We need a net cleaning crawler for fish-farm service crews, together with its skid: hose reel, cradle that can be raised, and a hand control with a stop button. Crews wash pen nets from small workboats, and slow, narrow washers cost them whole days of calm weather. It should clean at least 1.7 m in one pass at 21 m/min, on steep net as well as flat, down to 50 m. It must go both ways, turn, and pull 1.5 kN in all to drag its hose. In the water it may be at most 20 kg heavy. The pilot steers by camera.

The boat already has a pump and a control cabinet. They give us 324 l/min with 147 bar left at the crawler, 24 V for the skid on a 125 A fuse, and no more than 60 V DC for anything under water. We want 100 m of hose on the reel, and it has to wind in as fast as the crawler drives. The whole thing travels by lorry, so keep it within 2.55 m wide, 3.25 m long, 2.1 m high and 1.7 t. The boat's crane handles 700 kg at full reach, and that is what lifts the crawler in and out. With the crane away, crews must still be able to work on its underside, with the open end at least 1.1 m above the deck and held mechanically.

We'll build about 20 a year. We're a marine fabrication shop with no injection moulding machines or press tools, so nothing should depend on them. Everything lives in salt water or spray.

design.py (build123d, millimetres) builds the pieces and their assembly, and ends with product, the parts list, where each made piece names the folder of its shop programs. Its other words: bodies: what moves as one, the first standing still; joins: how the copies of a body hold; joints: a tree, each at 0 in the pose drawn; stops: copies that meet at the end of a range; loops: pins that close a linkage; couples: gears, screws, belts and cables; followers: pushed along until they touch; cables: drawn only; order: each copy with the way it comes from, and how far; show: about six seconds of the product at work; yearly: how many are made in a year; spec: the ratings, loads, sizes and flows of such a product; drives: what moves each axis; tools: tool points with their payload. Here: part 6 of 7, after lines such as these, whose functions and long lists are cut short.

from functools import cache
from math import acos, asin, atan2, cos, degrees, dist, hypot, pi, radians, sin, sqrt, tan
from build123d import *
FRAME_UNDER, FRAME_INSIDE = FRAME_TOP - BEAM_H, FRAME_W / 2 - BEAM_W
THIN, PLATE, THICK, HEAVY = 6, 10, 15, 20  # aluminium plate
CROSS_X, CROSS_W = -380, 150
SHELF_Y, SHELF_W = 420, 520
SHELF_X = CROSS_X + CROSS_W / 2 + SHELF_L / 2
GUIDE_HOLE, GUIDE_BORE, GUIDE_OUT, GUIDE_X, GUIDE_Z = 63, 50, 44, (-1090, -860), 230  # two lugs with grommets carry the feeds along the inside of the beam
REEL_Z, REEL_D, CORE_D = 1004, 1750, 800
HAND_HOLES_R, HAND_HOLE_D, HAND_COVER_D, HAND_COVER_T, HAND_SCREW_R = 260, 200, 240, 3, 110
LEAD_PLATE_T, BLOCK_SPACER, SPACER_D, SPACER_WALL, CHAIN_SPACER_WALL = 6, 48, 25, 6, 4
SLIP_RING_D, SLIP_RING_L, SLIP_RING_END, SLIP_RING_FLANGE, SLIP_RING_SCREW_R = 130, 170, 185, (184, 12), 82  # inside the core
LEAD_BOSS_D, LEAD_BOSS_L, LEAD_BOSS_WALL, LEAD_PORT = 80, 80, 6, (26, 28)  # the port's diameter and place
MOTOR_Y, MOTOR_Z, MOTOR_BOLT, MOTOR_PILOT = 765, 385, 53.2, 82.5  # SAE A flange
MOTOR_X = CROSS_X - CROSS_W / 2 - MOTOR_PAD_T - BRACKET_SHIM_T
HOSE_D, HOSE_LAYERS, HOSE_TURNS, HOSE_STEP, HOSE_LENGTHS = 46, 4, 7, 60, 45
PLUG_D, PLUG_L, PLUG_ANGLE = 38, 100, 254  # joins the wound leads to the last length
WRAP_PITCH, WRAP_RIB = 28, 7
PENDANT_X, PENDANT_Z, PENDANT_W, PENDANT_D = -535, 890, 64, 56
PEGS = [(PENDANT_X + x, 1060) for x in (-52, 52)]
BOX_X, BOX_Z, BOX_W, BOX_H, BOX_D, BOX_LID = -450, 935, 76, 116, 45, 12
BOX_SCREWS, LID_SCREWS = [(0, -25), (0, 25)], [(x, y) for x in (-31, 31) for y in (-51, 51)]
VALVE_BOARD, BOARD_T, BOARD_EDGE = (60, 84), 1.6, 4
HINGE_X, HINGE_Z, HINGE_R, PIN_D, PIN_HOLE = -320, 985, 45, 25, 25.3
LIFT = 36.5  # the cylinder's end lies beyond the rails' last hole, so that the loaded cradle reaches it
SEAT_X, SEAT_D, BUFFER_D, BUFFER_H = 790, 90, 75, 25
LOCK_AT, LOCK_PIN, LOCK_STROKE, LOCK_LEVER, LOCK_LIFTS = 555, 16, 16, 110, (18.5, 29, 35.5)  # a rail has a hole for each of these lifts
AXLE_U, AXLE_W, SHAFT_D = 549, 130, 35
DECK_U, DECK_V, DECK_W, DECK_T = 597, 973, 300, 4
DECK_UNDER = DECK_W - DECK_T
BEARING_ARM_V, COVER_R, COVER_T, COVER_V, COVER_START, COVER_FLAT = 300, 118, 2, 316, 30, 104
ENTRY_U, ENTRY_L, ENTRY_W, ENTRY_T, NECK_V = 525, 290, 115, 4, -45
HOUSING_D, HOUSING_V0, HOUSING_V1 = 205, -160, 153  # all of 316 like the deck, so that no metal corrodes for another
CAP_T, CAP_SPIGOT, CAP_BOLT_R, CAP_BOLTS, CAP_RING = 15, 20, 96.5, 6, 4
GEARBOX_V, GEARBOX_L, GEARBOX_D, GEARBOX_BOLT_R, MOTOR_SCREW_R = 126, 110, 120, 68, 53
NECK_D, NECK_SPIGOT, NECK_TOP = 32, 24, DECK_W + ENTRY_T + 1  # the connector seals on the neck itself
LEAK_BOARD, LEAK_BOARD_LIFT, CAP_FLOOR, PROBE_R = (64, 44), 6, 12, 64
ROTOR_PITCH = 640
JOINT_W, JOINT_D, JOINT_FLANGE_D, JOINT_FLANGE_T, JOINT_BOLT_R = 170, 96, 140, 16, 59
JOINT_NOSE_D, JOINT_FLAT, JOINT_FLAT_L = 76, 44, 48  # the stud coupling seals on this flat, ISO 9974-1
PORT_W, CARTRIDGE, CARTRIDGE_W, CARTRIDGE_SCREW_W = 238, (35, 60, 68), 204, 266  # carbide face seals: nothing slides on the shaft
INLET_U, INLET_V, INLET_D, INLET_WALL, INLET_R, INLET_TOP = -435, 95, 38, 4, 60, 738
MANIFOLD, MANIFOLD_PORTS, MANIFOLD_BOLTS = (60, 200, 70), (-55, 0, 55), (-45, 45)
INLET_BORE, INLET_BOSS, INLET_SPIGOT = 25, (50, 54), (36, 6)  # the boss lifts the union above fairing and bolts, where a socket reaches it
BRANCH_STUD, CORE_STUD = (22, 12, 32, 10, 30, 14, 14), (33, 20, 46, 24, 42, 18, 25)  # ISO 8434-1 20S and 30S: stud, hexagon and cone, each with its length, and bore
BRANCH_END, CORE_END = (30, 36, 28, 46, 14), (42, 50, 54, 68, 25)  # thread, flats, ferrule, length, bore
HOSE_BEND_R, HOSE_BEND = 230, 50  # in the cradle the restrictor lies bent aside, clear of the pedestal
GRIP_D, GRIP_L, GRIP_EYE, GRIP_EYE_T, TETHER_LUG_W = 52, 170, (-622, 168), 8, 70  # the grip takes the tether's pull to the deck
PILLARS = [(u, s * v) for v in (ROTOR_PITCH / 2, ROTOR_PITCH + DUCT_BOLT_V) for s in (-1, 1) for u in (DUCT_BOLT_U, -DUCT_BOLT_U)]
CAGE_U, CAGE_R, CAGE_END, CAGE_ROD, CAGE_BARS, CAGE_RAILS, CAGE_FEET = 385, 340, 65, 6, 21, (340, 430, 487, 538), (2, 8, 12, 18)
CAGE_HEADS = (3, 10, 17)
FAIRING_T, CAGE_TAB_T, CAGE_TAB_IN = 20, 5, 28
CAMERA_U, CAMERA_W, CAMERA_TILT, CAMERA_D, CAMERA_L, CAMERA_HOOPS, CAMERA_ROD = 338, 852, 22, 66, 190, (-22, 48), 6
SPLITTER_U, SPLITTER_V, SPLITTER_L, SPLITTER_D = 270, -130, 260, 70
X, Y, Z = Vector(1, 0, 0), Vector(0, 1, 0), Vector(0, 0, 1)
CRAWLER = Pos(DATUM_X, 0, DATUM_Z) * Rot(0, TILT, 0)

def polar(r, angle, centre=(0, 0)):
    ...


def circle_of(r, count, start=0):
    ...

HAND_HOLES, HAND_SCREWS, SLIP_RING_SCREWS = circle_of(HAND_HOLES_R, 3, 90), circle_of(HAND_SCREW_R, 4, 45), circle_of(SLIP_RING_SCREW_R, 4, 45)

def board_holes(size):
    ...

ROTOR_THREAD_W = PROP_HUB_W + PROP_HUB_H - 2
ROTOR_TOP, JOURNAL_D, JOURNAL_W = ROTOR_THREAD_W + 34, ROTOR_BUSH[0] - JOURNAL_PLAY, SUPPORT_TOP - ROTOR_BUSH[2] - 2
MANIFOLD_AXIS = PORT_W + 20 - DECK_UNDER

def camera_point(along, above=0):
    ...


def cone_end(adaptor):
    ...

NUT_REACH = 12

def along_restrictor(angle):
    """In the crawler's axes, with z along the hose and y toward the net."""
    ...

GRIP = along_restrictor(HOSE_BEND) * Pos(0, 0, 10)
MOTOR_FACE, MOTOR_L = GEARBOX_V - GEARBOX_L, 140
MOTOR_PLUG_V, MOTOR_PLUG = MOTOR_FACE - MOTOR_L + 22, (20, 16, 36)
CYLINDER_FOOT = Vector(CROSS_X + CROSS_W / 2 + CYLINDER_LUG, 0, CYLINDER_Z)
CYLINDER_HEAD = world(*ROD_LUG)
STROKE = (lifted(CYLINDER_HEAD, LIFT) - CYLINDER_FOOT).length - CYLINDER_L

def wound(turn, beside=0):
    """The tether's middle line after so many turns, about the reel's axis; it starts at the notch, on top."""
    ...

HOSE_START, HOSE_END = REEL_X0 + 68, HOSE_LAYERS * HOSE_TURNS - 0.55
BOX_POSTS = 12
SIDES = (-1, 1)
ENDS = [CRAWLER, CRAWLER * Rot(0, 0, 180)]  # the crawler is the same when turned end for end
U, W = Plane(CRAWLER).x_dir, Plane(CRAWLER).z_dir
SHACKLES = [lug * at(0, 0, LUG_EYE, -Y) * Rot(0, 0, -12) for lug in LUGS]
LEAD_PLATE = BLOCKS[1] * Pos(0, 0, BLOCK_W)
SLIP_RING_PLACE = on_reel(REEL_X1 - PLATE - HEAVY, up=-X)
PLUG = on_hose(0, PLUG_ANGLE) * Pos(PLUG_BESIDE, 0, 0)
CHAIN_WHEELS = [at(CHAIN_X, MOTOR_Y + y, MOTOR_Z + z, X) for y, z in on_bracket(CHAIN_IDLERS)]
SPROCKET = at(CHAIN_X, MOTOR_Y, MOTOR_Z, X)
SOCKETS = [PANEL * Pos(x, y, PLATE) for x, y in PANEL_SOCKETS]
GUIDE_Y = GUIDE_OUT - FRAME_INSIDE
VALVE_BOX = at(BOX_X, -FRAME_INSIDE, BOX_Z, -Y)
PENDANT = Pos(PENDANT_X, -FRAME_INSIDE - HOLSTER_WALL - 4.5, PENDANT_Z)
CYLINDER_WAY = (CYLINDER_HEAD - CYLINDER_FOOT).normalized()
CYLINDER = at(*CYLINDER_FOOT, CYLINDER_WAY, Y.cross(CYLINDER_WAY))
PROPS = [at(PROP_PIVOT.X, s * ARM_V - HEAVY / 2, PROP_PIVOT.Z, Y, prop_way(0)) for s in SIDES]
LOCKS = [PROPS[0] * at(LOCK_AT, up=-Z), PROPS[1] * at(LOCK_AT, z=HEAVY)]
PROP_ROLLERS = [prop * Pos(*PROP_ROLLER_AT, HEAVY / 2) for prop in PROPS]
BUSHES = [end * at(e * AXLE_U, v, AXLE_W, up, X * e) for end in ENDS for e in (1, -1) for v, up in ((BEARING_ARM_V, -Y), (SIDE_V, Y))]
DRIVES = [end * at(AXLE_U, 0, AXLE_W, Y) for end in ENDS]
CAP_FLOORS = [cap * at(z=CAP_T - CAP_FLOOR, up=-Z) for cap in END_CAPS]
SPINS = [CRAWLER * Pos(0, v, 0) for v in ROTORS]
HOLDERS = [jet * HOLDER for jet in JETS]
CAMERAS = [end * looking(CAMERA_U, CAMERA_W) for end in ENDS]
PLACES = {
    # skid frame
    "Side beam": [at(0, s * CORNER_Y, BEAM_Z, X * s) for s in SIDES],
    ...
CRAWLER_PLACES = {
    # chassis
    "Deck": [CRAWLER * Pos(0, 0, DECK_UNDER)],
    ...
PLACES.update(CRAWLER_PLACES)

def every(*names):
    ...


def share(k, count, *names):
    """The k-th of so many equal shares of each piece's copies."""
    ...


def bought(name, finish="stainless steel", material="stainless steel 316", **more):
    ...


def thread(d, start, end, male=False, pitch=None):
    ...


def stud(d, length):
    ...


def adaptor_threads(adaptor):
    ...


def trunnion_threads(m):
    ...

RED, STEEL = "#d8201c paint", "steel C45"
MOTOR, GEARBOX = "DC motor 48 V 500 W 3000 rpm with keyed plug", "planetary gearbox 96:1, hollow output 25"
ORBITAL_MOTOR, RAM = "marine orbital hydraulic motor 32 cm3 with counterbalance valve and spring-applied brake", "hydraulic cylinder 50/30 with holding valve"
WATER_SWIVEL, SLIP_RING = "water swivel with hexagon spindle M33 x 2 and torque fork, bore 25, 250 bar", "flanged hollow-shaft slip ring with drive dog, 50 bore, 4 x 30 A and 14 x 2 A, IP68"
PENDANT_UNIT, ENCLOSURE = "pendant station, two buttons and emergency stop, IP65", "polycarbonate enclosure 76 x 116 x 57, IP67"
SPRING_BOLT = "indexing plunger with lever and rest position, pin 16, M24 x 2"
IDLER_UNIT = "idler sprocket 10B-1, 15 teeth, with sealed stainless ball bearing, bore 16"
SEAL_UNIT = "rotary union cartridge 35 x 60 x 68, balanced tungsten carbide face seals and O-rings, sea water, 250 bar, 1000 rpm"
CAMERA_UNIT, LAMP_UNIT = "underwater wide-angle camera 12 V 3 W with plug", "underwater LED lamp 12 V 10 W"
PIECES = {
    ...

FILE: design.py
    "Rotor bush": bought("fluted flanged bush 40 x 50 x 30, water-lubricated marine composite", "black plastic", "acetal (POM)"),
    "Duct foam": bought("two-part closed-cell buoyancy foam, poured", "#35383c plastic", "foam"),
    "Shaft collar": bought("shaft collar DIN 705 A 35", threads=[thread(8, (-28, 0, 8), (-SHAFT_D / 2, 0, 8))]),
    "Hub key": bought("parallel key DIN 6885 A 10 x 8 x 70"),
    "Coupling key": bought("parallel key DIN 6885 A 10 x 8 x 32"),
    "Short key": bought("parallel key DIN 6885 A 8 x 7 x 32"),
    "Propeller key": bought("parallel key DIN 6885 A 8 x 7 x 50"),
    "Cap O-ring": bought("ORING 174x4", "black rubber", "rubber NBR"),
    "Shaft seal": bought("pressure shaft seal 35 x 52 x 7, 10 bar", "black rubber", "rubber NBR"),
    "Joint seal": bought(SEAL_UNIT),
    "Seal sleeve": bought(SEAL_UNIT),
    "Board spacer": bought("nylon spacer 3.2 x 6 x 6", "white plastic", "PA6"),
    "Belt": bought("endless rubber track, 115 wide, 72 teeth at 41.4 on its cord", "black rubber", "rubber NR", grams=7500),
    "Chain": bought("zinc-flake coated roller chain 10B-1, 22 kN", "zinc", STEEL, grams=5200),
    "Chain idler": bought(IDLER_UNIT),
    "Chain idler ring": bought(IDLER_UNIT),
    "Sprocket": bought("sprocket 10B-1, 15 teeth, bore 25", threads=[thread(8, (-26, 0, 20), (-12.5, 0, 20))]),
    "Orbital motor": bought(ORBITAL_MOTOR, "black paint", "cast iron", grams=10500),
    "Orbital shaft": bought(ORBITAL_MOTOR, grams=600),
    "Power pack": bought("hydraulic power pack 24 V, 1600 W at the shaft, with contactor, 125 A fuse, 5 A control fuse, two valves and their reliefs", "black paint", STEEL, grams=26000),
    "Cylinder barrel": bought(RAM, "black paint", STEEL, grams=6500),
    "Cylinder rod": bought(RAM, "chrome", STEEL, grams=4200),
    "Swivel body": bought(WATER_SWIVEL, grams=3700),
    "Swivel spindle": bought(WATER_SWIVEL, grams=1200, threads=stud(33, 20)),
    "Slip ring stator": bought(SLIP_RING, "black plastic", "aluminium 6061-T6", grams=1900),
    "Slip ring rotor": bought(SLIP_RING, "black plastic", "aluminium 6061-T6", grams=3300, threads=[thread(6, (x, y, 0), (x, y, SLIP_RING_FLANGE[1])) for x, y in SLIP_RING_SCREWS]),
    "Wound hose": bought("jetting hose DN32 205 bar, 100 m", "#e8262a plastic", "TPU", grams=215000),  # its grams take in the leads that are tied along it
    "Float": bought("net float 140 x 190", "#2f6650 plastic", "foam", grams=350),
    "Core adaptor": bought("male stud coupling 30S, M33 x 2, long", threads=adaptor_threads(CORE_STUD)),
    "Core hose end": bought("swaged hose end DN32 with swivel nut and O-ring cone, 30S", threads=[thread(CORE_END[0], (0, 0, -NUT_REACH), (0, 0, 0))]),
    "Hose coupling": bought("swaged hose end DN32, 90 degree elbow, with cutting ring and nut, 38S"),
    "Inlet union": bought("male stud coupling 38S, M33 x 2 with captive seal", threads=stud(33, 18)),
    "Hose adaptor": bought("male stud coupling 20S, M22 x 1.5", threads=adaptor_threads(BRANCH_STUD)),
    "Branch hose end": bought("swaged hose end DN16 with swivel nut and O-ring cone, 20S", threads=[thread(BRANCH_END[0], (0, 0, -NUT_REACH), (0, 0, 0))]),
    "Manifold plug": bought("screw plug M22 x 1.5", threads=stud(22, 12)),
    "Nozzle": bought("jet nozzle 2.8 with ceramic insert, M12", threads=stud(12, 9)),
    "Shackle": bought("D shackle 2 t", threads=[thread(16, (0, 0, -25), (0, 0, -11), pitch=2)]),
    "Shackle pin": bought("shackle screw pin M16", threads=[thread(16, (0, 0, -11), (0, 0, -27), True, 2)]),
    "Sling": bought("polyester round sling 2 t, 4 m", "#2fc45a fabric", "fabric", grams=1700),
    "Sling tie": bought("cable tie 8 x 600", "black plastic", "PA6"),
    "Hose tie": bought("cable tie 13 x 240", "#3c3c3c plastic", "PA6"),
    "Float tie": bought("cable tie 8 x 540", "black plastic", "PA6"),
    "Tether plug": bought("underwater in-line connector, 4 x 30 A and 14 x 2 A, keyed", "black rubber", "TPU", grams=300),
    "Eye tie": bought("cable tie 8 x 160", "black plastic", "PA6"),
    "Plug tie": bought("cable tie 8 x 260", "black plastic", "PA6"),
    "Buffer": bought("rubber buffer 75 x 25 with M12 stud", "black rubber", "rubber NR", threads=[thread(12, (0, 0, BUFFER_H), (0, 0, BUFFER_H + 22), True)]),
    "Lock body": bought(SPRING_BOLT, threads=stud(24, HEAVY)),
    "Lock pin": bought(SPRING_BOLT),
    "Supply socket": bought("marine panel socket M32, 2 x 125 A and two pilot pins", "black plastic", "PA6-GF30", threads=stud(32, 24)),
    "Tether socket": bought("marine panel socket M32, 4 x 30 A and 14 x 2 A", "black plastic", "PA6-GF30", threads=stud(32, 24)),
    "Coil peg": bought("hanging peg M10 x 48", threads=stud(10, 9)),
    "Pendant": bought(PENDANT_UNIT, "#e8c820 plastic", "PP", grams=380),
    "Black button": bought(PENDANT_UNIT, "black plastic", "PP"),
    "White button": bought(PENDANT_UNIT, "white plastic", "PP"),
    "Stop button": bought(PENDANT_UNIT, "red plastic", "PP"),
    "Valve box": bought(ENCLOSURE, "light grey plastic", "PC", threads=[thread(4, (x, y, BOX_D), (x, y, BOX_D - 14)) for x, y in LID_SCREWS]
                        + [thread(3, (x, y, BOX_POSTS), (x, y, BOX_POSTS - 8)) for x, y in board_holes(VALVE_BOARD)] + [thread(16, (x, -BOX_H / 2, 30), (x, 3 - BOX_H / 2, 30)) for x in (-12, 12)]),
    "Box lid": bought("lid of the " + ENCLOSURE, "light grey plastic", "PC", threads=[thread(16, (0, 28, BOX_LID), (0, 28, BOX_LID - 3))]),
    "Box gland": bought("GLAND M16", "black plastic", "PA6"),
    "Selector": bought("selector switch 16 mm, reel or cradle, 24 V 3 A", "white plastic", "PA6", threads=stud(16, 22)),
    "Motor connector": bought("underwater bulkhead connector M20, 2 x 30 A and 3 x 2 A, with keyed plug", "red plastic", "acetal (POM)", grams=260, threads=stud(20, 20)),

    "Converter": bought("potted subsea DC/DC converter, 18 to 75 V in, 12 V 60 W out, M20 stud", grams=520, threads=stud(20, 14)),
    "Depth sensor": bought("pressure sensor 0 to 6 bar, 12 V, 4 to 20 mA, M14 x 1.5", grams=180, threads=stud(14, 13)),
    "Moisture probe": bought("moisture probe with two pins", "black plastic", "PA6"),
    "Cable splitter": bought("potted underwater cable splitter", "black rubber", "TPU", grams=1300),
    "Gearbox case": bought(GEARBOX, "dark grey paint", STEEL, grams=5200, threads=[thread(6, (x, y, MOTOR_FACE), (x, y, MOTOR_FACE + 16)) for x, y in circle_of(MOTOR_SCREW_R, 4, 45)]),
    "Gearbox output": bought(GEARBOX, "steel", STEEL, grams=450),
    "Gearbox input": bought(GEARBOX, "steel", STEEL, grams=200),
    "Motor stator": bought(MOTOR, "black paint", STEEL, grams=2900),
    "Motor rotor": bought(MOTOR, "copper", STEEL, grams=1500),
    "Motor plug": bought(MOTOR, "black plastic", "PA6"),
    "Camera": bought(CAMERA_UNIT, grams=1300, threads=trunnion_threads(8)),
    "Camera window": bought(CAMERA_UNIT, "#202428 plastic", "acrylic"),
    "Camera plug": bought(CAMERA_UNIT, "red plastic", "acetal (POM)"),
    "Lamp": bought(LAMP_UNIT, grams=450, threads=trunnion_threads(6)),
    "Lamp window": bought(LAMP_UNIT, "clear", "acrylic"),
}
PIECES["Inlet boss"]["threads"] = [thread(33, (0, 0, INLET_BOSS[1]), (0, 0, INLET_BOSS[1] - 24))]
PIECES["Rotor shaft"]["threads"] = [thread(20, (0, 0, ROTOR_TOP), (0, 0, ROTOR_THREAD_W + 4), True, 2.5)]

# ---------------------------------------------------------------- bodies and joints
TRACKS, PROP_NAMES, ROTOR_NAMES = ("left", "right"), ("near prop", "far prop"), ("right rotor", "middle rotor", "left rotor")
AXLE_PIECES = ("Roller shaft", "Roller tube", "Roller facing", "Roller disc", "Hub key", "Wheel hub", "Belt wheel", "Hub screw", "Axle washer", "Axle bolt")
ROTOR_PIECES = ("Rotor shaft", "Rotor hub", "Jet pipe", "Nozzle holder", "Nozzle", "Wash disc", "Nozzle guard", "Backing ring", "Disc stud", "Disc washer", "Disc nut", "Seal sleeve",
                "Cup spacer", "Weed cup", "Propeller", "Propeller key", "Propeller washer", "Propeller nut")
BODIES = {
    "frame": every("Side beam"),
    "reel": every("Plain flange", "Drive flange", "Hub plate", "Reel core", "Spacer ring", "Chain ring", "Guard ring", "Ring bolt", "Water stub", "Cable stub", "Stub bolt", "Core adaptor",
                  "Core hose end", "Hand cover", "Hand cover screw", "Reel bearing inner", "Swivel spindle", "Slip ring rotor", "Slip ring screw", "Wound hose", "Hose tie", "Float", "Float tie", "Tether plug", "Plug tie"),
    "reel motor": every("Orbital shaft", "Sprocket", "Sprocket screw") + ["Short key-3"],
    "cradle": every("Tray", "Tray stop", "Tray head", "Tray chock", "Chock rib", "Cradle arm", "Rear member", "Mid member", "Hinge lug", "Hinge tube", "Hinge bush", "Buffer seat", "Buffer", "Prop sleeve", "Prop bolt", "Prop nut")
    + share(1, 2, "Cylinder lug", "Cylinder pin") + share(3, 4, "Pin washer", "Pin bolt"),
    **{f"shackle {k + 1}": share(k, 4, "Shackle", "Shackle pin") for k in range(4)},
    "barrel": ["Cylinder barrel-1"],
    "rod": ["Cylinder rod-1"],
    **{name: share(k, 2, "Prop", "Lock body", "Roller pin") for k, name in enumerate(PROP_NAMES)},
    **{f"{name} roller": share(k, 2, "Prop roller") for k, name in enumerate(PROP_NAMES)},
    **{f"chain idler {k + 1}": share(k, 2, "Chain idler") for k in (0, 1)},
    **{f"{name} lock": share(k, 2, "Lock pin") for k, name in enumerate(PROP_NAMES)},
    **{name: share(k, 3, *ROTOR_PIECES) for k, name in enumerate(ROTOR_NAMES)},
}
for k, side in enumerate(TRACKS):
    BODIES[f"{side} drive"] = share(2 * k, 4, *AXLE_PIECES) + share(k, 2, "Coupling hub", "Coupling key", "Coupling screw", "Coupling disc", "Drive shaft", "Drive bearing inner", "Gearbox output") + [f"Short key-{k + 1}"]
    BODIES[f"{side} idle axle"] = share(2 * k + 1, 4, *AXLE_PIECES) + share(k, 2, "Shaft collar", "Collar screw")
    BODIES[f"{side} motor"] = share(k, 2, "Motor rotor", "Gearbox input")
    BODIES[f"{side} idler"] = share(k, 2, "Idler")
    for n, wheel in enumerate(share(k, 2, "Road wheel")):
        BODIES[f"{side} road wheel {n + 1}"] = [wheel]
MOVING = {copy for copies in BODIES.values() for copy in copies}
BODIES["crawler"] = [copy for copy in every(*CRAWLER_PLACES) if copy not in MOVING]


def hinge(name, on, place, axis, **more):
    return {"name": name, "type": "hinge", "on": on, "moves": name, "at": list(place), "axis": list(axis), **more}


JOINT_LIST = [
    hinge("reel", "frame", (CROSS_X, 0, REEL_Z), X),
    hinge("reel motor", "frame", SPROCKET.position, X),
    *[hinge(f"chain idler {k + 1}", "frame", wheel.position, X) for k, wheel in enumerate(CHAIN_WHEELS)],
    hinge("cradle", "frame", (HINGE_X, 0, HINGE_Z), -Y, range=[0, LIFT]),
    hinge("barrel", "frame", CYLINDER_FOOT, -Y, range=[-1, 25]),
    {"name": "rod", "type": "slide", "on": "barrel", "moves": "rod", "at": list(CYLINDER_HEAD), "axis": list(CYLINDER_WAY), "range": [0, STROKE]},
    *[hinge(f"shackle {k + 1}", "frame", shackle.position, Plane(shackle).z_dir, slack=True) for k, shackle in enumerate(SHACKLES)],
    # A prop's foot rolls along the frame, and its bolt locks it in a hole of the rail; with the bolts drawn the cradle comes down on its button.
    *[hinge(name, "cradle", prop.position, -Y, range=[-3, 21]) for name, prop in zip(PROP_NAMES, PROPS)],
    *[hinge(f"{name} roller", name, roller.position, Y) for name, roller in zip(PROP_NAMES, PROP_ROLLERS)],
    *[{"name": f"{name} lock", "type": "slide", "on": name, "moves": f"{name} lock", "at": list(lock.position), "axis": list(-Plane(lock).z_dir), "range": [0, LOCK_STROKE],
       "holds_by": share(k, 2, "Lock pin", "Lock body")} for k, (name, lock) in enumerate(zip(PROP_NAMES, LOCKS))],
    # Straps hold the crawler down in the trays. With them off, a crane lifts it out by its hoops, and in the sea it runs free on its tether
    {"name": "launch", "type": "slide", "on": "cradle", "moves": "crawler", "at": list(CRAWLER.position), "axis": list(W), "range": [0, 300], "loose": True},
    # The recoil of their jets turns the rotors, so they have no entry under drives
    *[hinge(name, "crawler", (spin * Pos(0, 0, JOINT_W)).position, W) for name, spin in zip(ROTOR_NAMES, SPINS)],
]
COUPLES = [{"follows": "reel motor", "drive": "reel", "between": ["Sprocket-1", "Chain ring-1"], "belt": "Chain-1"}]
COUPLES += [{"follows": f"chain idler {k}", "drive": "reel", "between": [f"Chain idler-{k}", "Chain ring-1"], "belt": "Chain-1", "crossed": True} for k in (1, 2)]
for k, side in enumerate(TRACKS):
    JOINT_LIST += [hinge(f"{side} drive", "crawler", BUSHES[4 * k + 1].position, Y), hinge(f"{side} motor", "crawler", DRIVES[k].position, Y)]
    COUPLES.append({"follows": f"{side} motor", "drive": f"{side} drive", "ratio": 96, "between": share(k, 2, "Gearbox input", "Gearbox output"), "unit": True})
    followers = [("idle axle", f"Belt wheel-{2 * k + 2}", BUSHES[4 * k + 3]), ("idler", f"Idler-{k + 1}", PLACES["Idler"][k])]
    followers += [(f"road wheel {n + 1}", f"Road wheel-{2 * k + n + 1}", PLACES["Road wheel"][2 * k + n]) for n in (0, 1)]
    for name, wheel, place in followers:
        JOINT_LIST.append(hinge(f"{side} {name}", "crawler", place.position, Y))
        COUPLES.append({"follows": f"{side} {name}", "drive": f"{side} drive", "between": [wheel, f"Belt wheel-{2 * k + 1}"], "belt": f"Belt-{k + 1}"})


# ---------------------------------------------------------------- joins
def joined(kind, first, second):
    """Each of the first copies to its share of the second."""
    size = len(second) // len(first)
    return [[copy, other, kind] for k, copy in enumerate(first) for other in second[k * size:(k + 1) * size]]


def crossed(kind, first, second):
    return [[copy, other, kind] for copy in first for other in second]


def paired(kind, first, *seconds):
    return [join for second in seconds for join in joined(kind, every(first), every(second))]


CORNER_BEAMS = ["Side beam-1", "Side beam-2", "Side beam-2", "Side beam-1"]
JOINS = [
    # the skid's aluminium is MIG welded
    *crossed("weld", every("Side beam"), every("End beam", "Cross beam", "Shelf beam")),
    *crossed("weld", every("Shelf"), every("Cross beam", "Shelf beam")),
    *joined("weld", CORNER_BEAMS, every("Leg")), *joined("weld", CORNER_BEAMS, every("Corner pad")),
    *joined("weld", ["End beam-2", "End beam-1"], every("Leg")),
    *paired("weld", "Leg", "Foot"), *paired("weld", "Corner pad", "Lifting lug"), *paired("weld", "Side beam", "Jack stub", "Prop rail"), *paired("weld", "Jack stub", "Jack pad"),
    *joined("weld", ["End beam-1", "Cross beam-1"], every("Pedestal plate")),
    *crossed("weld", share(0, 2, "Pedestal plate"), every("Narrow cover")), *crossed("weld", share(1, 2, "Pedestal plate"), every("Wide cover")),
    *crossed("weld", ["Cross beam-1"], ["Motor pad-1", "Cylinder lug-1", "Cylinder lug-2", "Upright-1", "Upright-3"]),
    *joined("weld", every("Side beam"), every("Upright")[1::2]), *joined("weld", every("Upright")[1::2], every("Hinge boss")), ["End beam-1", "Socket panel-1", "weld"],
    *crossed("weld", ["Side beam-1"], every("Cable guide")),
    *paired("weld", "Motor bracket", "Chain hood", "Hood post"), *paired("weld", "Lead plate", "Lead tube", "Lead boss"),
    *joined("weld", every("Plain flange", "Drive flange"), every("Hub plate")), *paired("weld", "Reel core", "Plain flange", "Drive flange"),
    *paired("weld", "Tray", "Tray stop", "Tray head", "Tray chock", "Cradle arm", "Buffer seat"), *paired("weld", "Chock rib", "Tray", "Tray head", "Tray chock"),
    *joined("weld", every("Tray head"), every("Hinge lug")[1::2]), *crossed("weld", every("Cradle arm"), every("Rear member", "Mid member")),
    *paired("weld", "Rear member", "Hinge lug"), *paired("weld", "Hinge tube", "Hinge lug"), *crossed("weld", ["Mid member-1"], share(1, 2, "Cylinder lug")),
    # the crawler is TIG welded; the mesh is resistance welded at its crossings
    *paired("weld", "Deck", "Cheek", "Cross wall", "Rib", "Bearing arm", "Deck beam", "Tether lug"), *paired("weld", "Deck beam", "Bearing arm"), ["Deck beam-2", "Tether lug-1", "weld"],
    *paired("weld", "Deck", "Stringer", "Standoff", "Eye nut"), *crossed("weld", every("Stringer"), every("Cheek", "Rib")), *paired("weld", "Stringer", "Belly hanger"),
    *paired("weld", "Cross wall", "Belly nut"), *paired("weld", "Deck beam", "Cover lug"), *paired("weld", "Manifold", "Inlet boss"), *paired("weld", "Tether eye", "Eye foot"),
    *paired("weld", "Basket foot", "Basket bar"), *paired("weld", "Pillar", "Pillar plug"),
    *crossed("weld", every("Cross wall"), every("Cheek", "Rib")), *paired("weld", "Cross wall", "Bearing arm"),
    *[join for k in (0, 1) for rails, bars in (("Cage rail", "Cage bar"), ("Camera hoop", "Camera bar")) for join in crossed("weld", share(k, 2, rails), share(k, 2, bars))],
    *crossed("weld", every("Basket rail"), share(0, 2, "Basket bar")), *[join for k in (0, 1) for join in crossed("weld", share(k, 2, "Side rail"), share(2 + k, 4, "Basket bar"))],
    *joined("weld", [f"Cage bar-{k * CAGE_BARS + n + 1}" for k in (0, 1) for n in CAGE_FEET + CAGE_HEADS], every("Cage tab")),
    *paired("weld", "Roller shaft", "Roller disc"), *paired("weld", "Roller tube", "Roller disc"), *paired("weld", "Rim rod", "Rod tab", "Rod clip"),
    *paired("weld", "Housing tube", "Housing ring", "Saddle", "Neck"), *paired("weld", "Support tube", "Support foot", "Gusset"), *paired("weld", "Support foot", "Gusset"),
    *paired("weld", "Rotor hub", "Rotor shaft", "Jet pipe", "Backing ring"), *paired("weld", "Jet pipe", "Nozzle holder"), *paired("weld", "Wash disc", "Nozzle guard", "Disc stud"),
    *paired("weld", "Upper plate", "Lifting hoop", "Hoop rib", "Tether eye"), *paired("weld", "Camera post", "Post foot", "Camera hoop", "Post loop"),
    *paired("glue", "Roller tube", "Roller facing"), *paired("glue", "Belly", "Belly foam"), *paired("glue", "Centre duct", "Duct foam"), *paired("glue", "Outer duct", "Duct rim"),
    *joined("glue", every("Cross wall"), every("Foam block", "Corner foam")), *paired("glue", "Cross wall", "Bay foam", "Wedge foam"), *paired("glue", "Deck", "Keel foam", "Hose foam"),
    *paired("crimp", "Gooseneck", "Inlet union", "Hose coupling"),  # their nuts press cutting rings into the tube, and can be undone
    *paired("press", "Hinge tube", "Hinge bush"), *paired("press", "Bearing cap", "Shaft seal"), *paired("press", "Drive shaft", "Drive bearing inner"),
    *paired("press", "Bearing block", "Reel bearing outer"), *joined("press", every("Water stub", "Cable stub"), every("Reel bearing inner")),
    *joined("press", every("Joint housing"), every("Rotor bush")[::2]), *joined("press", every("Support tube"), every("Rotor bush")[1::2]), *paired("press", "Cup spacer", "Weed cup"),
    *paired("press", "Prop", "Roller pin"), *paired("press", "Hose coupling", "Bend restrictor"),
    *paired("crimp", "Core hose end", "Wound hose"), *paired("tie", "Wound hose", "Hose tie", "Float tie", "Plug tie"), *paired("tie", "Float", "Float tie"), *paired("tie", "Tether plug", "Plug tie"),
    *paired("tie", "Tether eye", "Eye tie"), *paired("tie", "Sling", "Sling tie"), *joined("tie", ["End beam-2", "End beam-2", "Side beam-2", "Side beam-1"], every("Sling tie")), *paired("rests", "Pendant", "Holster"),
]

# ---------------------------------------------------------------- order of assembly
ORDER = []


def put(copies, way=Z, travel=100, **more):
    return [{"put": copies if isinstance(copies, list) else [copies], **(more or {"from": list(way), "travel": travel})}]


def each(copies, way=Z, travel=100, **more):
    return [step for copy in copies for step in put(copy, way, travel, **more)]


def axial(copies, travel=60, sense=1):
    """Each copy comes along its own z; those that come the same way go in at one step."""
    ways = {}
    for copy in copies:
        name, _, number = copy.rpartition("-")
        way = Plane(PLACES[name][int(number) - 1]).z_dir * sense
        ways.setdefault(tuple(round(v, 6) + 0.0 for v in way), []).append(copy)
    return [step for way, together in ways.items() for step in put(together, way, travel)]


def group(name, *steps):
    ORDER.append({"group": name, "steps": [step for several in steps for step in several]})
    return "@" + name


def build(*steps):
    ORDER.extend(step for several in steps for step in several)


build(put("Cross beam-1"), put("Side beam-1", -Y), put("Side beam-2", Y), put("End beam-1", -X, 150), put("End beam-2", X, 150), put("Shelf beam-1", Z, 200), put("Shelf-1", Z, 200),
      put(every("Leg", "Jack stub"), -Z), put(every("Foot", "Jack pad"), -Z), put(every("Corner pad")), put(every("Lifting lug")), put(share(0, 2, "Cylinder lug"), X),
      each(every("Pedestal plate")), axial(every("Narrow cover", "Wide cover")), put("Motor pad-1", -X), put(every("Upright")), put(every("Prop rail", "Socket panel", "Cable guide")),
      put("Hinge boss-1", -Y), put("Hinge boss-2", Y), axial(every("Supply socket", "Tether socket")), axial(every("Cover grommet", "Guide grommet")),
      put("Power pack-1", Z, 250), axial(every("Pack bolt")))
post = group("post", put("Pendant post-1"), put("Holster-1", -Y), axial(every("Holster screw"), 80), put("Valve box-1", -Y), axial(every("Box seal")), axial(every("Box screw")), axial(every("Box gland")), put("Valve board-1", -Y),
             axial(every("Valve board screw")), put("Box lid-1", -Y), axial(every("Lid screw", "Selector", "Coil peg")))
bracket = group("motor bracket", put("Motor bracket-1"), put(every("Chain hood", "Hood post"), -X), put(every("Chain spacer"), -X), *[put(share(k, 2, "Chain idler", "Chain idler ring"), -X) for k in (0, 1)],
                axial(every("Chain idler bolt"), 100), axial(every("Chain idler nut"), 30))
build(put(post, Y), axial(every("Post bolt")), put(every("Pendant", "Black button", "White button", "Stop button"), Z, 150),
      put("Bracket shim-1", -X), put(bracket, -X), axial(every("Bracket washer")), axial(every("Bracket bolt")),
      put(every("Orbital motor", "Orbital shaft"), X, 120), axial(every("Motor washer"), 220), axial(every("Motor bolt")), put("Short key-3", Y, 20), put("Sprocket-1", -X, 60), axial(every("Sprocket screw"), 30))
blocks = [group(f"block {k + 1}", put(f"Bearing block-{k + 1}"), put(share(k, 2, "Reel bearing inner", "Reel bearing outer"), X * -s)) for k, s in enumerate(SIDES)]
carrier = group("lead carrier", put("Lead plate-1"), put("Lead tube-1", -X), put("Lead boss-1", X))
through_hand_hole = lambda clear: [list(X * clear), list(Z * HAND_HOLES_R), list(X * -900)]
reel = group("reel", put("Plain flange-1"), put("Hub plate-1", X), put("Reel core-1", X),
             put(group("drive flange", put("Drive flange-1"), put("Hub plate-2", -X)), X), put(group("water stub", put("Water stub-1"), axial(every("Core adaptor"))), -X), put("Cable stub-1", X), axial(every("Stub bolt")),
             put(every("Slip ring stator", "Slip ring rotor"), path=through_hand_hole(-20)), axial(every("Slip ring screw")),
             each(["Spacer ring-1", "Chain ring-1", "Spacer ring-2", "Guard ring-1"], X, 260), axial(every("Ring bolt")), put(blocks[0], -X, 120), put(blocks[1], X, 160), put(carrier, X, 420), axial(every("Lead plate screw")),
             axial(every("Hand cover")[1:]), axial(every("Hand cover screw")[4:]))
build(put(reel, Z, 1100), put(every("Fork shim"), Z, 260), put(every("Block spacer")[2:], Z, 900), put(every("Block spacer")[:2], Z, 900), put(share(0, 4, "Block nut"), Z, 900), put("Block nut-3", Y, 900), put("Block nut-4", -Y, 900),
      put("Torque post-1", -X), axial(every("Swivel bolt", "Torque bolt", "Block bolt"), 170), axial(share(1, 2, "Block nut"), 40), put("Chain-1", in_place="threaded"), put("Chain cover-1", -X, 40), axial(every("Chain cover screw"), 30),
      put(every("Swivel body", "Swivel spindle"), -X))  # chain and brake hold the reel while the spindle is tightened
trays = [group(f"tray {k}", put(f"Tray-{k}"), put(f"Tray stop-{k}", U), put(f"Tray head-{k}", -U), put(f"Tray chock-{k}", W, 220), put(f"Chock rib-{k}", W, 220)) for k in (1, 2)]
cradle = group("cradle", put("Cradle arm-1"), put(every("Rear member", "Mid member"), Y), put("Cradle arm-2", Y), put(share(1, 2, "Cylinder lug"), -U), put(every("Hinge lug"), -U),
               axial(every("Hinge tube"), 200), put(trays, W, 400), put(every("Buffer seat"), -W),
               axial(every("Hinge bush"), 50, -1), put(every("Buffer"), -Z))
props = [group(name, put(f"Prop-{k + 1}"), put(f"Prop roller-{k + 1}", -Z, 40), axial(share(k, 2, "Roller pin"), 30), axial(share(k, 2, "Lock body", "Lock pin")),
               axial(share(k, 2, "Prop sleeve")[:1], 30, -1), axial(share(k, 2, "Prop sleeve")[1:], 30, -1))
         for k, name in enumerate(PROP_NAMES)]
build(put(every("Cylinder barrel", "Cylinder rod"), CYLINDER_WAY), put(props), put(cradle, Z, 700), axial(every("Hinge pin"), 240), axial(every("Prop bolt"), 110), axial(every("Prop nut"), 30),
      *[axial([copy], 90) for copy in every("Cylinder pin", "Pin washer", "Pin bolt")])

supports = [group(f"support {k + 1}", put(f"Support foot-{k + 1}"), put(f"Support tube-{k + 1}", W), [step for n, copy in enumerate(share(k, 3, "Gusset")) for step in put(copy, Plane(PLACES["Gusset"][4 * k + n]).x_dir)],
                  put(f"Rotor bush-{2 * k + 2}", W, 40))
            for k in range(3)]
swivels = [group(f"rotary joint {k + 1}", put(f"Joint housing-{k + 1}"), put(f"Rotor bush-{2 * k + 1}", -W, 40), put(share(k, 3, "Joint seal", "Seal sleeve"), W), axial([f"Cartridge screw-{k + 1}", f"Hose adaptor-{k + 1}"]))
           for k in range(3)]
rotors = [group(f"rotor {k + 1}", put(f"Rotor hub-{k + 1}"), put(f"Backing ring-{k + 1}", W), put(f"Rotor shaft-{k + 1}", W), axial(share(k, 3, "Jet pipe")),
                *[put(f"Nozzle holder-{n + 1}", Plane(HOLDERS[n]).x_dir) for n in (2 * k, 2 * k + 1)], axial(share(k, 3, "Nozzle")),
                put(group(f"disc {k + 1}", put(f"Wash disc-{k + 1}"), put(share(k, 3, "Nozzle guard"), -W), put(share(k, 3, "Disc stud"), W)), -W), axial(share(k, 3, "Disc washer")), axial(share(k, 3, "Disc nut")))
          for k in range(3)]
cups = [group(f"weed cup {k + 1}", put(f"Cup spacer-{k + 1}"), put(f"Weed cup-{k + 1}", W)) for k in range(3)]
pillars = [group(f"pillar {k + 1}", put(f"Pillar-{k + 1}"), axial(share(k, len(PILLARS), "Pillar plug"), 40)) for k in range(len(PILLARS))]
rear_entry = group("rear entry plate", put("Rear entry plate-1"), axial(every("Converter", "Depth sensor")), axial(every("Converter nut", "Sensor nut"), 30))
rollers = [group(f"roller {k + 1}", put(f"Roller shaft-{k + 1}"), put(f"Roller disc-{2 * k + 1}", -out, 130), put(f"Roller disc-{2 * k + 2}", out, 220), put(f"Roller tube-{k + 1}", out, 800), put(f"Roller facing-{k + 1}", out, 800))
           for k, out in enumerate((Y, Y, -Y, -Y))]
bushes = [group(f"bush {k + 1}", put(f"Axle bush-{k + 1}"), axial(share(k, 8, "Bush limiter"))) for k in range(8)]
baskets = [group("front basket", put(share(0, 2, "Basket foot")), put(share(0, 2, "Basket bar"), W), put(every("Basket rail"), U, 220))]
baskets += [group(f"rear basket {k + 1}", put(f"Basket foot-{k + 3}"), put(share(k + 2, 4, "Basket bar"), W), put(share(k, 2, "Side rail"), -U, 220)) for k in (0, 1)]
housings, inner_plates, outer_plates, wheels, rods, cages, masts = [], [], [], [], [], [], []
for k, (side, out, ahead) in enumerate(zip(TRACKS, (Y, -Y), (U, -U))):
    mine = lambda *names: share(k, 2, *names)
    shaft = group(f"{side} drive shaft", put(mine("Drive shaft")), put(mine("Drive bearing inner", "Drive bearing outer"), out))
    gear = group(f"{side} gear", put(mine("Bearing cap")), put(shaft, -out), each(mine("Shaft seal"), out, 70), put(f"Short key-{k + 1}", -ahead, 20),
                 put(mine("Gearbox case", "Gearbox output", "Gearbox input"), -out), axial(mine("Gearbox screw")), put(mine("Motor stator", "Motor rotor", "Motor plug"), -out), axial(mine("Motor screw")),
                 put(f"Cap O-ring-{2 * k + 1}", in_place="opened"))
    lid = group(f"{side} end cap", put(mine("End cap")), axial(mine("Board spacer", "Moisture probe")), axial(mine("Leak board")), axial(mine("Leak board screw")), put(f"Cap O-ring-{2 * k + 2}", in_place="opened"))
    # The connector is screwed in first; its leads are plugged to motor and leak board through the open end, and the housing is leak tested whole.
    housings.append(group(f"{side} housing", put(mine("Housing tube")), axial(mine("Housing ring"), 30, -1), put(mine("Saddle", "Neck"), W), axial(mine("Motor connector")), put(gear, out, 300), put(lid, -out), axial(mine("Cap screw")),
                          put(f"Coupling key-{2 * k + 1}", -ahead, 20), put(f"Coupling hub-{2 * k + 1}", out), axial([f"Coupling screw-{2 * k + 1}"], 40)))
    inner_plates.append(group(f"{side} inner plate", put(mine("Inner plate")), axial(mine("Idler washer")[:2]), put(mine("Spindle", "Idler spindle"), out),
                              axial(mine("Inner spindle screw") + [f"Idler bolt-{2 * k + 1}"])))
    outer_plates.append(group(f"{side} outer plate", put(mine("Outer plate")), put(mine("Edge strip"), -out), axial(mine("Strip screw"))))
    wheels.append([group(f"wheel {n + 1}", put(f"Belt wheel-{n + 1}"), put(f"Wheel hub-{n + 1}", out, 130), axial(share(n, 4, "Hub screw"))) for n in (2 * k, 2 * k + 1)])
    rods.append(group(f"{side} rim rod", put(mine("Rim rod")), put(mine("Rod tab", "Rod clip"), out)))
    cages.append(group(f"cage {k + 1}", put(mine("Cage bar")), put(mine("Cage rail"), W, 260), put(mine("Cage tab")[:len(CAGE_FEET)], -W), put(mine("Cage tab")[len(CAGE_FEET):], W)))
    masts.append(group(f"camera post {k + 1}", put(mine("Post foot")), put(mine("Camera post"), W), axial(mine("Camera hoop"), 80), put(mine("Camera bar"), Plane(CAMERAS[k]).z_dir, 170), put(mine("Post loop"), ahead),
                       put(mine("Camera", "Camera window", "Camera plug"), Plane(CAMERAS[k]).z_dir, 260), put(mine("Lamp", "Lamp window"), path=[list(W * -60), list(ahead * 150)]), axial(mine("Camera screw", "Lamp screw"))))
upper = group("upper plate", put("Upper plate-1"), put(every("Lifting hoop"), W), put("Tether eye-1", W, 280), put(every("Hoop rib", "Eye foot"), -W), axial(every("Grommet")))
ducts = [group(f"outer duct {k}", put(f"Outer duct-{k}"), put(f"Duct rim-{k}", W)) for k in (1, 2)]
manifold = group("manifold", put("Manifold-1"), put("Inlet boss-1", W))
walls = [group(f"cross wall {k + 1}", put(f"Cross wall-{k + 1}"), axial(share(k, 2, "Belly nut"))) for k in (0, 1)]
belly = group("belly", put("Belly-1"), put("Belly foam-1", W))
crawler = group(
    "crawler", put("Deck-1"), put(every("Standoff"), W), put(every("Stringer"), -W), put(every("Rib"), -W, 160), put(every("Belly hanger"), -W), put(walls[0], U), put(walls[1], -U), put("Cheek-1", Y), put("Cheek-2", -Y),
    put(share(0, 2, "Bearing arm"), U, 300), put(share(1, 2, "Bearing arm"), -U, 300), put("Eye nut-1", path=[list(W * -30), list(U * -300)]), put(every("Deck beam"), -W, 300), put("Tether lug-1", -U), put("Cover lug-1", U), put("Cover lug-2", -U),
    put(supports, W), put(swivels, -W, 260), axial(every("Joint bolt")), put(manifold, path=[list(W * -60), list(U * -35), list(W * -260)]), axial(every("Manifold bolt", "Manifold plug")),
    axial(every("Hose adaptor")[3:]), put("Branch hose end-2", path=[list(U * -40), list(W * -260)]), axial([end for end in every("Branch hose end") if end != "Branch hose end-2"], 30),
    put("Fairing-1", W, 260), put(pillars, W), axial(every("Pillar bolt"), 40),
    put(every("Foam block", "Corner foam", "Bay foam", "Keel foam", "Hose foam"), -W, 260), put(share(0, 2, "Wedge foam"), U, 260), put(share(1, 2, "Wedge foam"), -U, 260),
    put(belly, -W, 130), axial(every("Belly screw")), put(rotors, -W, 700), put(cups, W, 200),
    put(every("Propeller key"), -U, 20), put(every("Propeller"), W, 130), axial(every("Propeller washer")), axial(every("Propeller nut")),
    put(baskets, W, 650), put(every("Roller guard"), W), axial(every("Guard limiter")), axial(every("Basket screw", "Guard screw"), 650), axial(every("Basket nut", "Guard nut"), 30),
    put(rollers[0::3], U, 250), put(rollers[1:3], -U, 250), *[put(bush, Plane(place).z_dir, 180) for bush, place in zip(bushes, BUSHES)],
    *[put(screws, path=[list(Plane(bush).z_dir * 40), *aside, list(Plane(bush).x_dir * 300)]) for k, bush in enumerate(BUSHES) for copies in [share(k, 8, "Bush screw")]
      for screws, aside in ((copies[1], [list(Plane(bush).y_dir * 39)]), (copies[::2], []))],
    axial(every("Shaft collar"), 60, -1), axial(every("Collar screw"), 40),
    *[put(copy, path=[list(W * 20), list(ahead * 300)]) for copy, ahead in zip(every("Coupling key")[1::2], (U, -U))],
    axial(every("Coupling hub")[1::2]), axial(every("Coupling screw")[1::2], 40), axial(every("Coupling disc"), 40, -1),
    put(housings, -W, 320), put(["Entry plate-1", rear_entry], W, 300), axial(every("Saddle bolt")), axial(every("Inlet union")),
    *[put(f"Drive cover-{k + 1}", ahead * sin(radians(COVER_START)) - W * cos(radians(COVER_START)), 260) for k, ahead in enumerate((U, -U))], axial(every("Cover screw")),
    *[steps for k, out in enumerate((Y, -Y)) for mine in [lambda *names: share(k, 2, *names)] for steps in (
        put(inner_plates[k], out, 160), put(mine("Hub key"), W, 20), put(wheels[k], out, 130), put(mine("Track foam"), out, 130), put(mine("Axle washer", "Road wheel", "Idler", "Bridge block"), out, 130), axial(mine("Axle bolt")),
        put(f"Belt-{k + 1}", out, 140), put(mine("Idler washer")[2], out), put(outer_plates[k], out), axial(mine("Bridge sleeve", "Spindle limiter"), 180),
        axial(mine("Outer spindle screw", "Bridge washer", "Hub cover") + mine("Idler washer")[3:]), axial(mine("Bridge bolt", "Hub cover screw") + mine("Idler bolt")[1:], 180), put(rods[k], out), axial(mine("Rod screw")))],
    put("Cable splitter-1", W), axial(every("Splitter screw")), put(cages, W, 400), axial(every("Cage screw"), 40), put(upper, W, 420), axial(every("Cage top screw", "Eye bolt"), 30),
    put(ducts + [group("centre duct", put("Centre duct-1"), put("Duct foam-1", in_place="poured"))], W, 340), axial(every("Pillar limiter", "Duct limiter")), axial(every("Pillar screw", "Duct screw")),
    put(masts, W, 300), axial(every("Foot screw"), 420), put("Gooseneck-1", W, 260), put("Hose coupling-1", path=[list(W * -28), list(U * -300)]),
    axial(every("Bend restrictor"), 15), put("Hose grip-1", path=[list(Plane(CRAWLER * GRIP).z_dir * 10), list(U * -200)]), put("Grip bolt-1", path=[list(W * 25), list(U * -200)]))
build(put(crawler, W, 400), put("Core hose end-1", path=through_hand_hole(30)), put("Wound hose-1", in_place="wound"), axial(every("Hand cover")[:1]), axial(every("Hand cover screw")[:4]),
      put("Float-1", -Y, 200), put("Tether plug-1", path=[list(Plane(PLUG).y_dir * 60), list(Y * -1500)]), put(every("Hose tie", "Float tie", "Plug tie", "Eye tie"), in_place="tied"),
      put(every("Shackle"), Z), axial(every("Shackle pin")), put(every("Sling")), put(every("Sling tie"), in_place="tied"))

# ---------------------------------------------------------------- cables and hoses
# 24 V, from the boat's feeder, fused at 125 A, at the supply socket: by 2 x 25 mm2 to the power pack's 125 A fuse and contactor. Motor and
#   pump turn 64 % of their supply into oil power: 81 A in all at the reel's rated 1200 W, and 101 A at its peak of 1500 W. The pack feeds the
#   valve board (3 A) through its 5 A control fuse and the control cable, which carries back three valve coils' and the contactor's outputs.
#   The pendant's two buttons and the selector are the board's inputs; its emergency stop lies in the board's supply, so contactor and coils
#   drop out, the reel's brake closes and the holding valve locks the cradle. The stop's second contact is a loop of its own: two of the pendant
#   lead's six cores, terminal J8 of the board, two cores of the control cable and the supply's pilot pins to the boat's cabinet. Opened,
#   it drops the cabinet's 60 V contactor and unloads the water pump, so that tracks and rotors stop too.
# 60 V, 2 x 20 A peak, from the two fused motor drivers in that cabinet at the tether socket: through the slip ring (4 x 30 A), the
#   power lead of the tether and the splitter to the two motor connectors, and on to the track motors (48 V, 500 W each). The lead has
#   4 x 10 mm2 on the reel and 4 x 4 mm2 in its last 15 m: a loop of 0.43 ohm, which loses 8.6 V at the peak. The drivers add that drop,
#   so the motors get their 48 V at any load.
# 48 V, 1 A, fused, from the cabinet by the same way on two pairs of the signal lead (14 x 0.5 mm2, 3.5 ohm): 45 V reach the converter.
# 12 V, 5 A, from the converter through the splitter (32 W are used): two cameras, two lamps, the depth sensor (4 to 20 mA), and in
#   each drive housing a leak board with its probe. Video and signals come back on the slip ring's 2 A ways.
# Water, 324 l/min at 147 bar: swivel, reel, hose, gooseneck, manifold, three branch hoses, rotary joints, six nozzles.
def directions(points):
    chords = [after - before for before, after in zip(points, points[1:])]
    return [(coming / coming.length**2 + going / going.length**2).normalized() for coming, going in zip(chords[:1] + chords, chords + chords[-1:])]


def cable(d, *runs, finish="black rubber"):
    """A run is a body, a place and points in that place. The cable goes straight out of both its ends."""
    stops = [(body, (place * Pos(point)).position) for body, place, points in runs for point in points]
    ways = directions([point for _, point in stops])
    return {"d": d, "finish": finish, "through": [[body, list(point), list(way)] for (body, point), way in zip(stops, ways)]}


def smooth(points, step):
    """Points about a step apart on a fair line through the given ones."""
    points, line = [Vector(point) for point in points], []
    ways = directions(points)
    for start, leaving, end, coming in zip(points, ways, points[1:], ways[1:]):
        reach = (end - start).length
        count = max(1, round(reach / step))
        for t in [k / count for k in range(count)]:
            line.append(start + (end - start) * (t * t * (3 - 2 * t)) + (leaving * (1 - t) - coming * t) * (reach * t * (1 - t)))
    return line + points[-1:]


def spiral(line, r):
    """Round the line, a quarter turn from each of its points to the next."""
    out, points = X, []
    for point, way in zip(line, directions(line)):
        out = way.cross(out).normalized()
        points.append(point + out * r)
    return points


def on_frame(*points):
    return "frame", Location(), points


def on_crawler(*points, end=0):
    return "crawler", ENDS[end], points


def reeled(*points):
    return "reel", Pos(0, 0, REEL_Z), points


def pendant_coil():
    """Five loops over the pegs; each has its own depth and its own reach to the left."""
    points, middle = [], 940
    for k, (drop, left) in enumerate(((135, 135), (250, 190), (415, 245), (335, 205), (215, 175))):
        for step in range(8):
            x, z = polar(1, 180 - 45 * step)
            points.append((PENDANT_X + x * (152 if x > 0 else left), -FRAME_INSIDE - 5 - 9.3 * (k + max(step - 2, 0) / 6), middle + z * (PEGS[0][1] + 35 - middle if z > 0 else drop)))
    return points[:-3]


def tether_lead(d, beside, shift):
    """From the slip ring's housing through the core, and along the hose."""
    ring = [(SLIP_RING_PLACE.position.X - SLIP_RING_L - out, 48 + out / 20, shift) for out in (0, 30)]
    core = [(x + beside, *polar(r, angle)) for x, r, angle in ((-1000, 170, 20), (-1170, 330, 55), (-1228, 385, 85))]
    return cable(d, reeled(*ring, *core, *[wound(k / 8, beside) for k in range(int(8 * HOSE_END) + 1)]), ("reel", PLUG, [(beside - 40, 0, -PLUG_L / 2)]))


BRANCH_L = cone_end(BRANCH_STUD) + BRANCH_END[3]


def crawler_hose(port, r, *corners):
    """From the manifold, straight between the corners and round them at that radius, down to the joints' height."""
    with BuildLine() as plan:
        FilletPolyline((INLET_U + MANIFOLD[0] / 2 + BRANCH_L, INLET_V + port), *corners, radius=r)
    line, count = plan.wire(), round(plan.wire().length / 25)
    drop = lambda run: (DECK_UNDER + MANIFOLD_AXIS - PORT_W) * (1 + cos(pi * min(run / 220, 1))) / 2
    return cable(24, on_crawler(*[line @ (k / count) + Z * (PORT_W + drop(line.length * k / count)) for k in range(count + 1)]))


def splitter_end(side, u=0, w=0):
    """The last two points of a cable that ends on the splitter."""
    return on_crawler(*[(SPLITTER_U + u, SPLITTER_V + side * (SPLITTER_L / 2 + out), DECK_W + FAIRING_T + SPLITTER_D / 2 + w) for out in (12, 0)])


def camera_cable(end, *tail):
    (u, w), (u1, w1) = camera_point(-CAMERA_L / 2 - 34), camera_point(-CAMERA_L / 2 - 44)
    return cable(8, on_crawler((u, 0, w), (u1, 0, w1), (180, -22, 900), (190, -52, 865), (275, -54, 812), (312, -54, 750), (326, -54, 650), (385, -46, 612), (428, -10, 575), (430, -10, 525), (420, -45, 430), (380, -49, 385), end=end), *tail)


def lamp_cable(end, *tail):
    return cable(6, on_crawler((343, 0, 695), (339, 0, 685), (345, 0, 635), (395, 6, 605), (429, 9, 570), (430, 10, 525), (420, 45, 430), (380, 49, 385), end=end), *tail)


def from_socket(socket, y, z, *turn):
    """From the back of a socket, and through both guides so far off their middle."""
    return [("frame", socket, [(0, 0, -24), (0, 0, -36)]), on_frame(*turn, *[(x + s * 25, GUIDE_Y + y, GUIDE_Z + z) for x in GUIDE_X for s in SIDES])]


def box_lead(d, terminal, *points):
    """Inside the valve box, down to a terminal of its board."""
    return cable(d, ("frame", VALVE_BOX, [*points, *[(*terminal, BOX_POSTS + BOARD_T + z) for z in (6, 0)]]))


def housing_leads(end):
    stud_end, board = NECK_TOP - 20, HOUSING_V0 - CAP_T + CAP_FLOOR + LEAK_BOARD_LIFT + BOARD_T
    return [cable(8, on_crawler(*[(AXLE_U - 2, v, w) for v, w in ((NECK_V, stud_end), (NECK_V, 240), (NECK_V, 213), (NECK_V - 9, 192), (NECK_V - 30, 183), (MOTOR_PLUG_V + MOTOR_PLUG[2] / 2, 183))], end=end)),
            cable(3, on_crawler(*[(AXLE_U + 4.5, v, w) for v, w in ((NECK_V, stud_end), (NECK_V, 228), (NECK_V - 16, 206), (-118, 198), (-138, 162), (board + 6, 143), (board, 143))], end=end)),
            cable(2, ("crawler", CAP_FLOORS[end], [(0, PROBE_R - 7, 4), (0, PROBE_R - 12, 4), (0, 34, 20), (0, 16, 15), (0, 16, LEAK_BOARD_LIFT + BOARD_T)]))]


PACK_TOP = FRAME_UNDER + THICK + 171
HOSE_REACH = JOINT_FLAT + BRANCH_L
FEED_X = LEAD_PLATE.position.X + LEAD_PLATE_T + LEAD_PORT[1] + 2
ACROSS_SKID = lambda x, z: [(-380, -950 + 2 * (x + 200), z), (x - 5, -935 + 2 * (x + 200), z), (x + 85, -840, z + 10), (x + 30, -500, z + 15), (x - 10, -100, z + 45), (x, 150, z + 55)]
# Over the reel, with its slack hanging in the reel's own bay, and over the cross beam: nothing of the frame closes round it, so it follows the crawler out.
LOOSE_LOOPS = [(-1180, 330, 450), (-1090, 640, 830), (-980, 560, 1350), (-910, 150, 1640), (-900, -400, 1620), (-820, -693, 1435), (-800, -848, 1202), (-900, -951, 930), (-1030, -960, 740),
               (-1170, -760, 490), (-1195, -300, 350), (-1150, 200, 350), (-1080, 650, 680), (-1040, 690, 1200), (-1040, 330, 1610), (-1080, -143, 1690), (-1100, -440, 1615), (-1110, -722, 1393),
               (-1110, -935, 1120), (-1110, -1060, 797), (-1105, -1075, 589), (-1085, -965, 360), (-1090, -690, 205), (-1130, -380, 150), (-1080, -90, 105), (-860, 30, 62), (-640, -130, 62),
               (-680, -380, 85), (-860, -520, 150), (-850, -720, 270), (-660, -785, 340), (-450, -775, 345), (-291, -709, 345), (-225, -550, 345), (-235, -330, 345), (-258, -130, 360), (-272, 100, 420),
               (-275, 330, 468), *[(-275, *polar(275, angle, (540, 762))) for angle in range(-90, 1, 15)]]
LAST_LENGTH = [wound(HOSE_END) + Z * REEL_Z, *LOOSE_LOOPS]
TETHER_TURN = [(CRAWLER.inverse() * Pos(point)).position for point in ((-272, 765, 922), (-255, 625, 1030))]
HOSE_RUN = [GRIP * Pos(0, 0, GRIP_L * f) for f in (1, 0.5, 0)] + [along_restrictor(HOSE_BEND * k / 4) for k in (3, 2, 1, 0)]
CABLES = [
    # the tether: its last metres, the ribs of their spiral wrap, and the two leads on the reel
    cable(HOSE_D, on_frame(*smooth(LAST_LENGTH, 120)), on_crawler(*TETHER_TURN, *[place.position for place in HOSE_RUN])),

    cable(WRAP_RIB, on_frame(*spiral(smooth(LAST_LENGTH[1:], WRAP_PITCH / 4), HOSE_D / 2 - 1))),
    tether_lead(18, 33, 10),
    tether_lead(10, 47, -12),
    # on the skid
    cable(24, *from_socket(SOCKETS[0], -9, 9, (-1280, -880, 324), (-1205, -962, 266)),
          on_frame((-745, -1002, 252), (-675, -1005, 320), (-650, -1012, 400), (-610, -1046, 478), (-540, -1058, 512), (-470, -1056, 492), (-434, -1016, 430), (-420, -965, 356), *ACROSS_SKID(-200, 326),
                   (SHELF_X - 10, SHELF_Y - 180, PACK_TOP + 5), (SHELF_X - 5, SHELF_Y - 156, PACK_TOP))),
    cable(9, on_frame((BOX_X + 12, -FRAME_INSIDE - 30, BOX_Z - BOX_H / 2 + 8), (BOX_X + 12, -FRAME_INSIDE - 30, 800), (-415, -1045, 700), (-425, -990, 560), (-430, -930, 380), *ACROSS_SKID(-185, 344),
                      (SHELF_X + 14, SHELF_Y - 180, PACK_TOP + 10), (SHELF_X + 12, SHELF_Y - 153, PACK_TOP + 8))),
    cable(9, on_frame((PENDANT_X, PENDANT.position.Y - PENDANT_D / 2, PENDANT_Z - 24), (PENDANT_X - 2, PENDANT.position.Y - PENDANT_D / 2, 850), (-580, -1055, 822), (-645, -1043, 860), *pendant_coil(),
                      (-378, -FRAME_INSIDE - 55, 800), (-420, -FRAME_INSIDE - 62, 748), (BOX_X - 12, -FRAME_INSIDE - 55, 785), *[(BOX_X - 12, -FRAME_INSIDE - 30, BOX_Z - BOX_H / 2 + z) for z in (-40, -25, 8)]), finish="#b4b8c0 plastic"),
    *[box_lead(2, (-15 + 3.81 * k, 27), (-15 + 2 * k, 8 - BOX_H / 2, 30), (-15 + 2.5 * k, -35, 30), (-15 + 3.81 * k, 12, 31), (-15 + 3.81 * k, 23, 27)) for k in range(4)],
    *[box_lead(2, (-6 + 3.81 * k, 37), (x, 8 - BOX_H / 2, 33), (1.4 * x, -35, 36), (1.4 * x, 20, 38), (-6 + 3.81 * k, 36, 29)) for k, x in enumerate((-14, -11, 11, 14))],
    *[box_lead(2, (4 + 3.81 * k, -36), (11 + 2 * k, 8 - BOX_H / 2, 29), (9.5 + 2.5 * k, -43, 28)) for k in range(2)],
    box_lead(3, (6, -22), (12, 8 - BOX_H / 2, 32), (11, -38, 33), (8, -26, 28)),
    *[box_lead(2, (12 + 3.81 * k, 27), (5 * k - 2, 28, BOX_D + BOX_LID - 22), (5 * k - 1, 28, 31), (5 + 4.5 * k, 28, 26.5)) for k in range(2)],
    cable(16, *from_socket(SOCKETS[1], 9, -10, (-1288, -795, 322), (-1245, -880, 268), (-1190, -950, 226)),
          on_frame((-765, -963, 228), (-700, -915, 262), (-610, -800, 285), (-520, -722, 335), (-450, -712, 395), (-395, -680, 400), (CROSS_X, -625, 372), (-360, -480, 400), (FEED_X, -100, 700), (FEED_X, 0, 880),
                   *[(x, 0, z) for k in range(4) for x, z in [polar(52, 30 * k, (FEED_X - 52, REEL_Z - 52))]], *[(x, 0, REEL_Z) for x in (FEED_X - 80, SLIP_RING_PLACE.position.X - SLIP_RING_END - 1)])),
    *[cable(14, on_frame((SHELF_X + x, SHELF_Y + 18, PACK_TOP), (SHELF_X + x, SHELF_Y + 20, PACK_TOP + 15), (SHELF_X + x, SHELF_Y + 110, z + 35), (-220 + x / 2, MOTOR_Y - 85, z + 5), (-305, MOTOR_Y - 60, z), (MOTOR_X + 130, MOTOR_Y - 60, z)))
      for x, z in ((-45, MOTOR_Z - 14), (45, MOTOR_Z + 14))],
    *[cable(14, on_frame((SHELF_X + x, SHELF_Y - 18, PACK_TOP), (SHELF_X + x, SHELF_Y - 20, PACK_TOP + 20), (SHELF_X + x, SHELF_Y - 130, PACK_TOP + 95), (SHELF_X + 30 + x / 2, 170, 365)),
            ("barrel", CYLINDER, [(0, 78, 150 + x / 2), (0, 63, 150 + x / 2)])) for x in (-45, 45)],
    # in the crawler
    crawler_hose(MANIFOLD_PORTS[0], 200, (-218, INLET_V + MANIFOLD_PORTS[0]), (0, -338), (0, HOSE_REACH - ROTOR_PITCH)),
    crawler_hose(MANIFOLD_PORTS[1], 150, (-275, INLET_V), (-174, 0), (-HOSE_REACH, 0)),
    crawler_hose(MANIFOLD_PORTS[2], 200, (0, INLET_V + MANIFOLD_PORTS[2]), (0, ROTOR_PITCH - HOSE_REACH)),
    *[cable(d, ("frame", PLUG, [(shift - 8, 0, PLUG_L / 2 + out) for out in (0, 12)]), on_frame(*[(x + shift - 7, y, z) for x, y, z in LOOSE_LOOPS]),
            on_crawler(*[point + (shift - 7, 0, up) for point, up in zip(TETHER_TURN, (0, 18))], *[(place * Pos(shift - 7, -44)).position for place in HOSE_RUN[:-1:2]],
                       (-670 + shift, 120 + shift, 428), (-595, 20, 450 + shift), (-530 - shift, -15, 520), (-492 - shift, 25, 660), (-482 - shift, 50, 800), (-477 - shift, 0, 868), (-477 - shift, -50, 800),
                          (-474 - shift, -70, 660), (-445, -135, 500 - shift), (-380, -147, 410 + shift / 2), (-200, -190, 350 + shift / 2), (60, -222, 345 + shift), (165, -262, 345 + shift), (222, -322, 350 + shift / 2)), splitter_end(-1, shift - 10, 8))
      for d, shift in ((14, 0), (10, 16))],
    cable(14, on_crawler((AXLE_U, NECK_V, NECK_TOP + 58), (AXLE_U, NECK_V, 400), (520, -80, 535), (400, -115, 605), (290, -225, 605), (222, -305, 590), (205, -330, 520),
                         (205, -375, 420), (235, -350, 355)), splitter_end(-1, 0, -10)),
    cable(14, on_crawler((-AXLE_U, -NECK_V, NECK_TOP + 58), (-AXLE_U, -NECK_V, 385), (-505, 18, 450), (-440, 5, 465), (-385, 28, 458), (-200, 110, 380), (60, 150, 345), (215, 110, 345)), splitter_end(1, -12, -10)),
